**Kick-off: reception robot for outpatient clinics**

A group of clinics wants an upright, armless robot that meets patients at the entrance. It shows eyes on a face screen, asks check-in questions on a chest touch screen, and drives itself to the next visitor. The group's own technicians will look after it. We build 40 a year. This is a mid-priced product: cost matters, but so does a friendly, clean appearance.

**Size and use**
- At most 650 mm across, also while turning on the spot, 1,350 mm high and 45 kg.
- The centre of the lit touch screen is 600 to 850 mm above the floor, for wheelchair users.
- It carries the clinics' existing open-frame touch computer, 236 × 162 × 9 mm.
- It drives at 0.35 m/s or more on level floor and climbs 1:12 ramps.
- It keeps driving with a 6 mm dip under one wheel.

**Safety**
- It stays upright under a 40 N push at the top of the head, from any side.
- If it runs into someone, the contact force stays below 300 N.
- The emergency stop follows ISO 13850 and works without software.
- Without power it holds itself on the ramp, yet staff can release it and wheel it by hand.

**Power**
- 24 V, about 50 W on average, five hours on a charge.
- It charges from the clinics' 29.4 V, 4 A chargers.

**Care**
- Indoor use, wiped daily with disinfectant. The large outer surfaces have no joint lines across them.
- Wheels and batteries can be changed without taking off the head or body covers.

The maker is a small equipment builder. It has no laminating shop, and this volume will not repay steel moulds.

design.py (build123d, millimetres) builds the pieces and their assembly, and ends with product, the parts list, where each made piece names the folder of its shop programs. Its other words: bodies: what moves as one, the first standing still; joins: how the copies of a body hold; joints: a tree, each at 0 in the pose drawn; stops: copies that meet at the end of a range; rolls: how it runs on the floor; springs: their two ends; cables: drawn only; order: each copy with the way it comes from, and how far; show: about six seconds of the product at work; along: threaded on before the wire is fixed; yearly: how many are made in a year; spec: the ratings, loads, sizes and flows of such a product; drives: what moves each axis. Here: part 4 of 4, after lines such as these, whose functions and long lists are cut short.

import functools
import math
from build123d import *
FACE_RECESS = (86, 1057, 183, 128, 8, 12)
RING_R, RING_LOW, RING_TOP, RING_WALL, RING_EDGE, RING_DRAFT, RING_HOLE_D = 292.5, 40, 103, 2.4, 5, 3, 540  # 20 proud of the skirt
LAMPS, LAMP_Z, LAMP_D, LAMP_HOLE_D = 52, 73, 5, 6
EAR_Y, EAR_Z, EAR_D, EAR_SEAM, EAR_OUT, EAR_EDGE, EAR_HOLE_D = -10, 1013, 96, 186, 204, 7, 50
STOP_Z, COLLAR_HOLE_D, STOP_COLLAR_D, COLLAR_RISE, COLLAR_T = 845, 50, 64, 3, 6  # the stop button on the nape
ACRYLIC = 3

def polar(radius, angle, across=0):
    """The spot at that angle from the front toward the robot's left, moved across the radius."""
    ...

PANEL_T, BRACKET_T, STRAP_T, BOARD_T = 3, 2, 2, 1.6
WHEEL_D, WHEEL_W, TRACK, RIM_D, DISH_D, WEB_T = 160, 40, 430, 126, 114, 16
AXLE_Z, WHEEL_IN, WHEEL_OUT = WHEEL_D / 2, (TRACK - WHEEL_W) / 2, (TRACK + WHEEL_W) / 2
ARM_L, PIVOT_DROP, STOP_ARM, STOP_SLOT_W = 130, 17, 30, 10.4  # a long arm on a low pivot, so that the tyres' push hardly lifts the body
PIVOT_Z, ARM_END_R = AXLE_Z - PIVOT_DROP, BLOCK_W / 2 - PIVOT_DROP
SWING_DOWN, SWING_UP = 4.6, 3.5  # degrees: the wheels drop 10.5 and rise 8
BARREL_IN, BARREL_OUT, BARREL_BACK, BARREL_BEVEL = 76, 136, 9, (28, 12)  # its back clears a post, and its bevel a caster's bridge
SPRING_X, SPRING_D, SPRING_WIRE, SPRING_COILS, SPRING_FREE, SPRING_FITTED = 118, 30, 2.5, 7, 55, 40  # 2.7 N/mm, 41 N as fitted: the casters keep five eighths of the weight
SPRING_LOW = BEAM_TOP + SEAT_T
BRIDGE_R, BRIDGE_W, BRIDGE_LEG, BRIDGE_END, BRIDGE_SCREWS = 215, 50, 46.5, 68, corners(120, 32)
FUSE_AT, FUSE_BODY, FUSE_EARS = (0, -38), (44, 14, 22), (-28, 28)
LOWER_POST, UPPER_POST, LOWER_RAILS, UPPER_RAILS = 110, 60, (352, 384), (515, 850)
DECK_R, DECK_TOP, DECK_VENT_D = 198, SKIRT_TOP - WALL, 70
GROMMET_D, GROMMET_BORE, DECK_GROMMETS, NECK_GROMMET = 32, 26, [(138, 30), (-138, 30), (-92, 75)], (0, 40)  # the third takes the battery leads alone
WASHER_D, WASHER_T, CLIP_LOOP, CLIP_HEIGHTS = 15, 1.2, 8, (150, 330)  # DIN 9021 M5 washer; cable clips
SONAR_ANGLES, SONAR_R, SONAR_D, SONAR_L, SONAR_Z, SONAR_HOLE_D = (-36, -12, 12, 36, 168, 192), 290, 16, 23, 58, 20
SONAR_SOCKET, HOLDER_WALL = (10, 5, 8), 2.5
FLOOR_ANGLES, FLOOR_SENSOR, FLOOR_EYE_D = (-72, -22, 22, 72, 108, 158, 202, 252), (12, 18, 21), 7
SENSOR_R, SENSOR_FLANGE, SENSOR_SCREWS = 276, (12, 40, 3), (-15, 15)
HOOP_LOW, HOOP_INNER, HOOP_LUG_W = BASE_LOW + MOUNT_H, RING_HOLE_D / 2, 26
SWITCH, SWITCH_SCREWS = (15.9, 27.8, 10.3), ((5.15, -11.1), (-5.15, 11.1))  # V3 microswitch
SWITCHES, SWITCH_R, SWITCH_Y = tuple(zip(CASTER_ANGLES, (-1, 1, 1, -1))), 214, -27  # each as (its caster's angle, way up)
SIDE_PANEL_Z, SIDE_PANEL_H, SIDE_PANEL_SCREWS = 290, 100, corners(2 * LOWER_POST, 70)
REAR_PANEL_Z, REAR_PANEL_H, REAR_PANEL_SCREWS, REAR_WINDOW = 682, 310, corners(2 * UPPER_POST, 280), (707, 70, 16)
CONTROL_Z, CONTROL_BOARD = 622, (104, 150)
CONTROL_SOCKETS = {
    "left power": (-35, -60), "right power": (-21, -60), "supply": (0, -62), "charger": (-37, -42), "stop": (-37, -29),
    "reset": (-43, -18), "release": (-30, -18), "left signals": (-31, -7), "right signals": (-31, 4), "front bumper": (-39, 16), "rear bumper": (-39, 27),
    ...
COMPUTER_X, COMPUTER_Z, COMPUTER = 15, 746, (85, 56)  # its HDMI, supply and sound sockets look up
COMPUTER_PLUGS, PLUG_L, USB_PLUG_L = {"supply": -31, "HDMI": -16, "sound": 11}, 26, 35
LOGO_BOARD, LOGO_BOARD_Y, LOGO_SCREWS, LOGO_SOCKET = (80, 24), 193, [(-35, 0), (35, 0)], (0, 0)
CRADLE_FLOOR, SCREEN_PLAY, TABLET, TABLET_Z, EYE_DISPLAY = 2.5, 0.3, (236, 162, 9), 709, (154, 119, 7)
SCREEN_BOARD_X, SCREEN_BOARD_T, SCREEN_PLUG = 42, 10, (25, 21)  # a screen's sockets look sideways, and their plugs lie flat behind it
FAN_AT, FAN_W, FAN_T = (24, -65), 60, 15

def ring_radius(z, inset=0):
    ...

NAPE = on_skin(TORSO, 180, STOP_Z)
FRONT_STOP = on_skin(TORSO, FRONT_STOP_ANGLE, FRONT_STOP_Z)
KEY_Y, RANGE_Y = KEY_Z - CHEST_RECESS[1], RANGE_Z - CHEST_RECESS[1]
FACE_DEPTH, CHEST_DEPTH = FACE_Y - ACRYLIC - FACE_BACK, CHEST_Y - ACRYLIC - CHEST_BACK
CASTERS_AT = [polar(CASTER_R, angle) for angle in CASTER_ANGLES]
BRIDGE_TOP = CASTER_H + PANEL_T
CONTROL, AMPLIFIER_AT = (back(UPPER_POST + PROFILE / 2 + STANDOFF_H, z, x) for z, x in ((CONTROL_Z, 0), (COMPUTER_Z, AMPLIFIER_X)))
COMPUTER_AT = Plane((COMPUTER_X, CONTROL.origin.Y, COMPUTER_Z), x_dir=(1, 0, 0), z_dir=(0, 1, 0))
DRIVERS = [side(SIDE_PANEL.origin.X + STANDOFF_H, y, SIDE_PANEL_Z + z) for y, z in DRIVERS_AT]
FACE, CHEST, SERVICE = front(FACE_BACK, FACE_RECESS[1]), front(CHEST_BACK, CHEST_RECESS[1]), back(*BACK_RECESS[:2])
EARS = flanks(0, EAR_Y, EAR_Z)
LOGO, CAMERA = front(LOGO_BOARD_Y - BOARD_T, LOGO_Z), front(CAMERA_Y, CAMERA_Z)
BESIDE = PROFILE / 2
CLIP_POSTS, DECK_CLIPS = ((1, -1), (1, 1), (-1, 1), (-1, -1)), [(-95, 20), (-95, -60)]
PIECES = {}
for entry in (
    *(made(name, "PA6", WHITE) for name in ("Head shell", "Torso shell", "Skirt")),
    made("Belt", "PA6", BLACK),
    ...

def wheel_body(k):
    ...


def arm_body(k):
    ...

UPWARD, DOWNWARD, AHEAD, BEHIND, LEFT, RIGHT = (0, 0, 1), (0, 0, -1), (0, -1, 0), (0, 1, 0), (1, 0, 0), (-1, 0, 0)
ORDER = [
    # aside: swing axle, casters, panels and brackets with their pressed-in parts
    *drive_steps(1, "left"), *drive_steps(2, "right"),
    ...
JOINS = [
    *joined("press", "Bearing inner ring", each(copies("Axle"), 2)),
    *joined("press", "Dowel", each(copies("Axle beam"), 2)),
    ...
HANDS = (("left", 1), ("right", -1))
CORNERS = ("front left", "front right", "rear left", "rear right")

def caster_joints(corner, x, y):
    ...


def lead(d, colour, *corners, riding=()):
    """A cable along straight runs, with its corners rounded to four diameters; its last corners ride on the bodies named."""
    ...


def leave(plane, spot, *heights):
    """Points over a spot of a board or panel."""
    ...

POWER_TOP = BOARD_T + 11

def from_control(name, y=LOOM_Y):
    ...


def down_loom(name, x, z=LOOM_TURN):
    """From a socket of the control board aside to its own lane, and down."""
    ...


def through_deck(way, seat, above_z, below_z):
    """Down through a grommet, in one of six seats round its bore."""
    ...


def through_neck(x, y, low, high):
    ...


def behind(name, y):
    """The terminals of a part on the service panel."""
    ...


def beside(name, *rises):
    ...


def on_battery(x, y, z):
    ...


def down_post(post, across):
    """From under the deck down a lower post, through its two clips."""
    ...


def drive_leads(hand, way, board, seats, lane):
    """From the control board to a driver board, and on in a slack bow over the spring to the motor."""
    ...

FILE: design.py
def at_sensor(angle, way, radius=SENSOR_R):
    """Along the hoop to the socket on one side of a sensor."""
    half = (SONAR_SOCKET[0] if angle in SONAR_ANGLES else FLOOR_SENSOR[1]) / 2
    return [(*polar(radius, angle, way * across), CHAIN_Z) for across in (half + 10, half)]


def sensor_chain(angles):
    """Plugged leads from each sensor to the next, tied under the hoop."""
    def bow(a, b):
        steps = math.ceil((b - a) / 12)
        return [(*polar(SENSOR_R, a + (b - a) * k / steps), CHAIN_Z) for k in range(1, steps)]

    return [lead(3, "grey", *at_sensor(a, 1)[::-1], *bow(a, b), *at_sensor(b, -1)) for a, b in zip(angles, angles[1:])]


def to_ring(angle, radius, z):
    """Up and down in a free bow, and outward to the base ring."""
    return [(*polar(BRIDGE_R, angle), 135), (*polar(BRIDGE_R, angle), z), (*polar(radius, angle), z)]


def to_chain(angle):
    """Into a chain of sensors, at a sonar's socket."""
    return [*to_ring(angle - 6, HOOP_INNER + 1, CHAIN_Z), at_sensor(angle, -1, HOOP_INNER + 2)[-1]]


def at_switch(switch, across):
    """Outward to a switch's terminals."""
    angle, way = switch
    return [(*polar(SWITCH_R - SWITCH[0] / 2 - reach, angle, way * (SWITCH_Y + across)), BRIDGE_TOP + SWITCH[2] / 2) for reach in (25, 0)]


def bumper_leads(name, post, seat, lane, first, second):
    """Down a post, and through the two switches of one end."""
    terminal = at_switch(first, -10)
    return [
        lead(3, "yellow", *down_loom(name, lane), *through_deck(1, seat, 460, 390), *down_post(post, 0), (*terminal[0][:2], 105), *terminal),
        lead(3, "yellow", *at_switch(first, 10)[::-1], *at_switch(second, 10)),
    ]


def from_battery(way, across, z):
    """Up from a battery's terminal on the right, and through the grommet that these two leads have to themselves."""
    x, y = DECK_GROMMETS[2]
    return [*on_battery(-1, way, 325 - 15 * way), (x + across, y, 325 - 15 * way), (x + across, y, z)]


def to_screen(plane, depth, screen, spot, socket):
    """Through the screen's bush at a spot, and sideways to a plug or socket."""
    height = depth - SCREEN_PLAY - screen[2] - SCREEN_BOARD_T / 2
    return leave(plane, spot, -28, height) + leave(plane, socket, height)


def from_computer(name, z):
    """Up from a plug on the computer's upper edge."""
    return [(COMPUTER_X + COMPUTER_PLUGS[name], PLUG_Y, height) for height in (COMPUTER_Z + COMPUTER[1] / 2 + PLUG_L, z)]


def to_usb(rise):
    return [(USB_X + reach, PLUG_Y, COMPUTER_Z + rise) for reach in (20, 0)]


CHAIN_Z, SENSORS = SONAR_Z + SONAR_D / 2 + 1, sorted(SONAR_ANGLES + FLOOR_ANGLES)
FRONT_CHAIN, REAR_CHAIN = [angle for angle in SENSORS if angle < 90], [angle for angle in SENSORS if angle > 90]
PLUS_IN, MINUS_IN = ((CONTROL_SOCKETS["supply"][0], CONTROL_SOCKETS["supply"][1] + pin) for pin in (2.5, -2.5))
USB_X, PLUG_Y, WINDOW_Z = COMPUTER_X + COMPUTER[0] / 2 + USB_PLUG_L, COMPUTER_AT.origin.Y + 5, REAR_WINDOW[0]
FUSE_X, FUSE_LOW = LOWER_POST + BESIDE + PANEL_T + FUSE_BODY[2] / 2, SIDE_PANEL_Z + FUSE_AT[1] - FUSE_BODY[1] / 2
PLUG_END, STOP_BACK = (SCREEN_BOARD_X - SCREEN_PLUG[0], 0), COLLAR_RISE - COLLAR_T - 40

# Rails:
#   24 V, 8 A at most: two batteries with a 15 A fuse in the link between them, main switch, control board; 2.5 mm2 cores.
#     Neither pole touches the frame, and the terminals wear boots.
#   24 V motors, 2 x 2.7 A: through the control board's relay and then its soft-start transistor, one three-core lead to each driver board.
#   24 V brakes, 2 x 0.13 A: from the stop loop through the controller's brake transistor, by the third core of those leads; or from the release button, behind a 1 A fuse.
#   All that follows is cut off below 21.5 V, and comes back above 23 V.
#   24 V small loads, 0.65 A: 2 A fuse on the control board, for stop loop, ring lamps, logo and the logic's regulator.
#     On charge this rail rises to 29.4 V: the logo is sized for that, and the microcontroller, which reads the rail, pulses the ring lamps down to their 24 V power.
#   12 V, 1.6 A: regulator on the control board behind a 3 A fuse, for tablet, eye display, amplifier and fan.
#   5 V, 1.2 A: a second regulator behind that fuse, for the computer; the camera draws on the computer's USB.
#   5 V logic, 0.5 A: regulator on the control board, for microcontroller, gates, encoders, sensors and home key.
# Each motor hangs on its own driver board's bridge (2.7 A limit), by a four-core lead that also feeds its brake.
#   With plus on the bridge's OUT1 a motor turns clockwise, seen from its shaft: that is ahead on the right and backward on the left.
#   The control board crosses the left channel behind the bumper gates; driver boards and motor leads are the same on both sides.
# Each encoder reaches the microcontroller by its driver board and the six-core signal lead.
# Front sensors, rear sensors and the chest's range sensor are three I2C branches behind a switch chip, on screened leads, each with 2k2 pull-ups and a fuse:
#   under 300 pF and 0.5 us of rise at 100 kHz. A stuck branch is switched off, and the robot doesn't drive toward that end. The home key has an input.
# Both stop buttons, in series, and the charging socket's break contact feed the relay, which holds itself: each cuts both drives twice over and drops the brakes,
#   and only the reset button restarts them. The microcontroller reads loop, relay contact and motor rail, and so finds a stuck switch.
# It parks on its brakes and drives on again by itself. While the microcontroller restarts, the brakes are set and the relay stays in.
# The front and the rear bumper switches each have an input, and gate the bridges: a hit brakes both wheels' run toward it, and it can still back away.
# It runs at 0.4 m/s at most; backward, and within 1 m of anything that it ranges, at 0.2 m/s. On its tyres alone it stops in about 50 and 12.
#   Against the base ring, whose mounts add 14 N/mm, it stops in 18 and 9 of the stroke of 20.
# The brakes hold 5 Nm a wheel. While the release button is held, with the main switch on, it can be wheeled by hand.
# The fan runs and the logo is lit whenever the loads are on. The charger, 29.4 V and 4 A at most, feeds the batteries through a 5 A fuse.
# Tablet and computer talk by Wi-Fi. Leads of several cores are drawn as one jacket, and their small plugs are left out
CABLES = [
    # supply
    *(lead(4, "red", *on_battery(1, way, 224), (FUSE_X, way * 18, 224), (FUSE_X, way * 18, FUSE_LOW)) for way in (-1, 1)),
    lead(4, "red", *from_battery(-1, -5, 450), (-112, 124, 470), (-112, 124, 700), (-90, 124, 700), (-70, 122, 660), *behind("Main switch", 122)),
    lead(4, "black", *from_battery(1, 5, 432), (-70, 104, 440), (0, 112, 460), *leave(CONTROL, MINUS_IN, 32, POWER_TOP)),
    # service panel: each lead hangs in a loop, so that the panel comes 120 out before it is unplugged
    lead(4, "red", *beside("Main switch", -7, -20), (-36, 130, 610), (-36, 128, 500), (0, 124, 500), *leave(CONTROL, PLUS_IN, 44, POWER_TOP)),
    lead(3, "red", *beside("Charging socket", 5), *beside("Fuse holder", -5)),
    lead(3, "red", *beside("Fuse holder", 5, 25), *beside("Main switch", 25, 7)),
    lead(4, "black", *from_control("charger", 122), (42, 124, 500), (76, 124, 500), (76, 122, 600), *behind("Charging socket", 122)),
    lead(3, "grey", *from_control("reset", 132), (54, 132, 620), (54, 132, 760), (30, 132, 760), (30, 130, 700), *behind("Reset button", 124)),
    lead(3, "grey", *from_control("release", 122), (24, 122, 782), (0, 124, 782), *behind("Release button", 124)),
    lead(3, "black", *from_control("fan", 118), (-18, 118, 640), (-18, 118, 530), (8, 134, 530), *leave(SERVICE, (FAN_AT[0] - 27, FAN_AT[1] + 17), -33, -FAN_T)),
    # stop button and drives
    lead(3, "yellow", *from_control("stop", 116), (12, 116, 593), (12, 112, 775), *leave(NAPE, (0, 0), STOP_BACK - 22, STOP_BACK)),
    lead(3, "yellow", *leave(NAPE, (-8, 0), STOP_BACK, STOP_BACK - 16), (132, 104, 812), (125, -60, 720), *leave(FRONT_STOP, (0, 0), STOP_BACK - 22, STOP_BACK)),
    *drive_leads("left", 1, DRIVERS[0], (3, 1), 74),
    *drive_leads("right", -1, DRIVERS[1], (4, 5), 82),
    # sensors, bumper and lamps: the leads to the base ring lie in bows, for its stroke
    lead(3, "grey", *down_loom("front sensors", -76, 515), *through_deck(-1, 0, 490, 390), *down_post(3, 0), (-100, -155, 110), *to_chain(SONAR_ANGLES[0])),
    lead(3, "grey", *down_loom("rear sensors", -84, 505), *through_deck(-1, 1, 478, 390), *down_post(2, -1.7), (-100, 160, 105), *to_chain(SONAR_ANGLES[-1])),
    *sensor_chain(FRONT_CHAIN), *sensor_chain(REAR_CHAIN),
    *bumper_leads("front bumper", 0, 0, 92, *SWITCHES[:2]),
    *bumper_leads("rear bumper", 1, 2, 100, *SWITCHES[2:]),
    lead(3, "black", *down_loom("ring lamps", -92), *through_deck(-1, 2, 466, 390), *down_post(2, 1.7), (-70, 145, 105), *to_ring(181, ring_radius(LAMP_Z, RING_WALL + 1), LAMP_Z)),

    lead(3, "black", *down_loom("logo", -100, 540), (-95, 60, 500), *[(x, y + reach, DECK_TOP + CLIP_LOOP) for (x, y), reach in zip(DECK_CLIPS, (22, -22))],
         *leave(LOGO, LOGO_SOCKET, -40, -7)),
    # computer and screens
    lead(3, "black", *from_control("computer", 109), (-16, 109, 822), *from_computer("supply", 822)[::-1]),
    lead(3, "black", *from_control("tablet", 109), (-10, 109, WINDOW_Z), (-10, 50, WINDOW_Z), *to_screen(CHEST, CHEST_DEPTH, TABLET, (0, 0), PLUG_END)),
    lead(3, "black", *from_control("amplifier", 101), (-64, 101, 598), (-64, 103, 700), *leave(AMPLIFIER_AT, (11, -10), 23, BOARD_T + 9)),
    lead(3, "black", *from_control("eye display", 105), (-72, 105, 609), (-72, 101, 810), (-14, 92, 860), *through_neck(5, -7, 860, FACE_RECESS[1] + 9),
         *to_screen(FACE, FACE_DEPTH, EYE_DISPLAY, (3, 9), (SCREEN_BOARD_X, 24))),
    lead(5, "black", *from_computer("HDMI", 872), *through_neck(-6, 5, 872, FACE_RECESS[1]), *to_screen(FACE, FACE_DEPTH, EYE_DISPLAY, (-2, 0), PLUG_END)),
    lead(3, "white", *(Vector(x, PLUG_Y, CONTROL_Z + CONTROL_SOCKETS["USB"][1]) for x in (-CONTROL_SOCKETS["USB"][0], USB_X + 20)), *to_usb(-9)),
    lead(3, "white", *leave(CAMERA, (0, 0), -BOARD_T, -30), (35, 0, 850), (38, 88, 850), (USB_X + 20, PLUG_Y, 810), *to_usb(9)),
    *(lead(3, "black", *from_control(name, 103), (7 * x, 103, WINDOW_Z + 2), (7 * x, 50, WINDOW_Z + 2), *leave(CHEST, (x, -7), -25, 7), *leave(CHEST, (x / 2, y), 7, end))
      for name, x, y, end in (("home key", 3, KEY_Y, CHEST_DEPTH + ACRYLIC), ("range sensor", -3, RANGE_Y, CHEST_DEPTH - 5))),
    # sound
    lead(3, "grey", *from_computer("sound", 830), (-37, 104, 830), *leave(AMPLIFIER_AT, (-11, 8), 24, BOARD_T + 9)),
    *(lead(3, "black", *leave(AMPLIFIER_AT, (11, v), BOARD_T + 9, out), (-40, 80 + out, z), *through_neck(6 * way, y, z, 950), (85 * way, 20, 985), *leave(ear, (0, 0), 85, EAR_SEAM - 20))
      for ear, way, v, out, y, z in zip(EARS, (1, -1), (4, 12), (31, 23), (5, -7), (866, 846))),
]

product = {
    "name": "Healthcare reception robot",
    "yearly": 40,
    "pieces": PIECES,
    # The base ring gives 20 each way on its rubber mounts, and is listed with the frame
    "bodies": {
        "frame": ["Base plate-1"],
        "left arm": arm_body(1),
        "right arm": arm_body(2),
        "left wheel": wheel_body(1),
        "right wheel": wheel_body(2),
        **{f"{corner} {part}": [f"Caster {part}-{k}"] for k, corner in enumerate(CORNERS, 1) for part in ("fork", "roller")},
    },
    "joins": JOINS,
    "joints": [
        # Each wheel follows the floor by itself, and hangs below the casters only where the floor dips, as at the foot of a ramp.
        *({"name": f"{hand} swing", "type": "hinge", "on": "frame", "moves": f"{hand} arm", "at": [way * (BARREL_IN + BARREL_OUT) / 2, -ARM_L, PIVOT_Z], "axis": [1, 0, 0],
           "range": [-SWING_DOWN, SWING_UP]} for hand, way in HANDS),
        *({"name": f"{hand} wheel", "type": "hinge", "on": f"{hand} arm", "moves": f"{hand} wheel", "at": [way * TRACK / 2, 0, AXLE_Z], "axis": [1, 0, 0]} for hand, way in HANDS),
        *(joint for corner, at in zip(CORNERS, CASTERS_AT) for joint in caster_joints(corner, *at)),
    ],
    "stops": [{"joint": f"{hand} swing", "at": end, "between": [f"Motor plate-{k}", f"Shoulder screw-{k}"]} for k, (hand, _) in enumerate(HANDS, 1) for end in (-SWING_DOWN, SWING_UP)],
    "springs": [{"copy": f"Axle spring-{k}", "from": [f"{hand} arm", [way * SPRING_X, 0, SPRING_LOW]], "to": ["frame", [way * SPRING_X, 0, SPRING_LOW + SPRING_FITTED]]}
                for k, (hand, way) in enumerate(HANDS, 1)],
    # 0.09 Nm at 2700 rpm, through 53:1 at 72%: 3.4 Nm at 51 rpm on 1.5 A, and 6 Nm on 2.7 A.
    "drives": [{"joint": f"{hand} wheel", "by": [f"Gearmotor-{k}", f"Gearmotor shaft-{k}"], "rated": 3.4, "peak": 6, "speed": 306, "brake": True} for k, hand in ((1, "left"), (2, "right"))],
    "rolls": {"along": list(AHEAD), "wheels": [["left wheel", "Tyre-1"], ["right wheel", "Tyre-2"], *([f"{corner} roller", f"Caster roller-{k}"] for k, corner in enumerate(CORNERS, 1))]},
    "cables": CABLES,
    "order": ORDER,
    "show": [
        {"light": True, "seconds": 0.5},
        {"move": {"roll": 650}, "seconds": 2.4},
        {"light": True, "seconds": 0.7},
        {"move": {"roll": 530, **{f"{corner} swivel": 180 * (-1) ** k for k, corner in enumerate(CORNERS)}}, "seconds": 0.9},
        {"move": {"roll": 250}, "seconds": 2},
    ],
    "spec": {"grams": 35000, "size": [592, 592, 1208], "volts": 24, "watts": 50, "run_hours": 5},
}
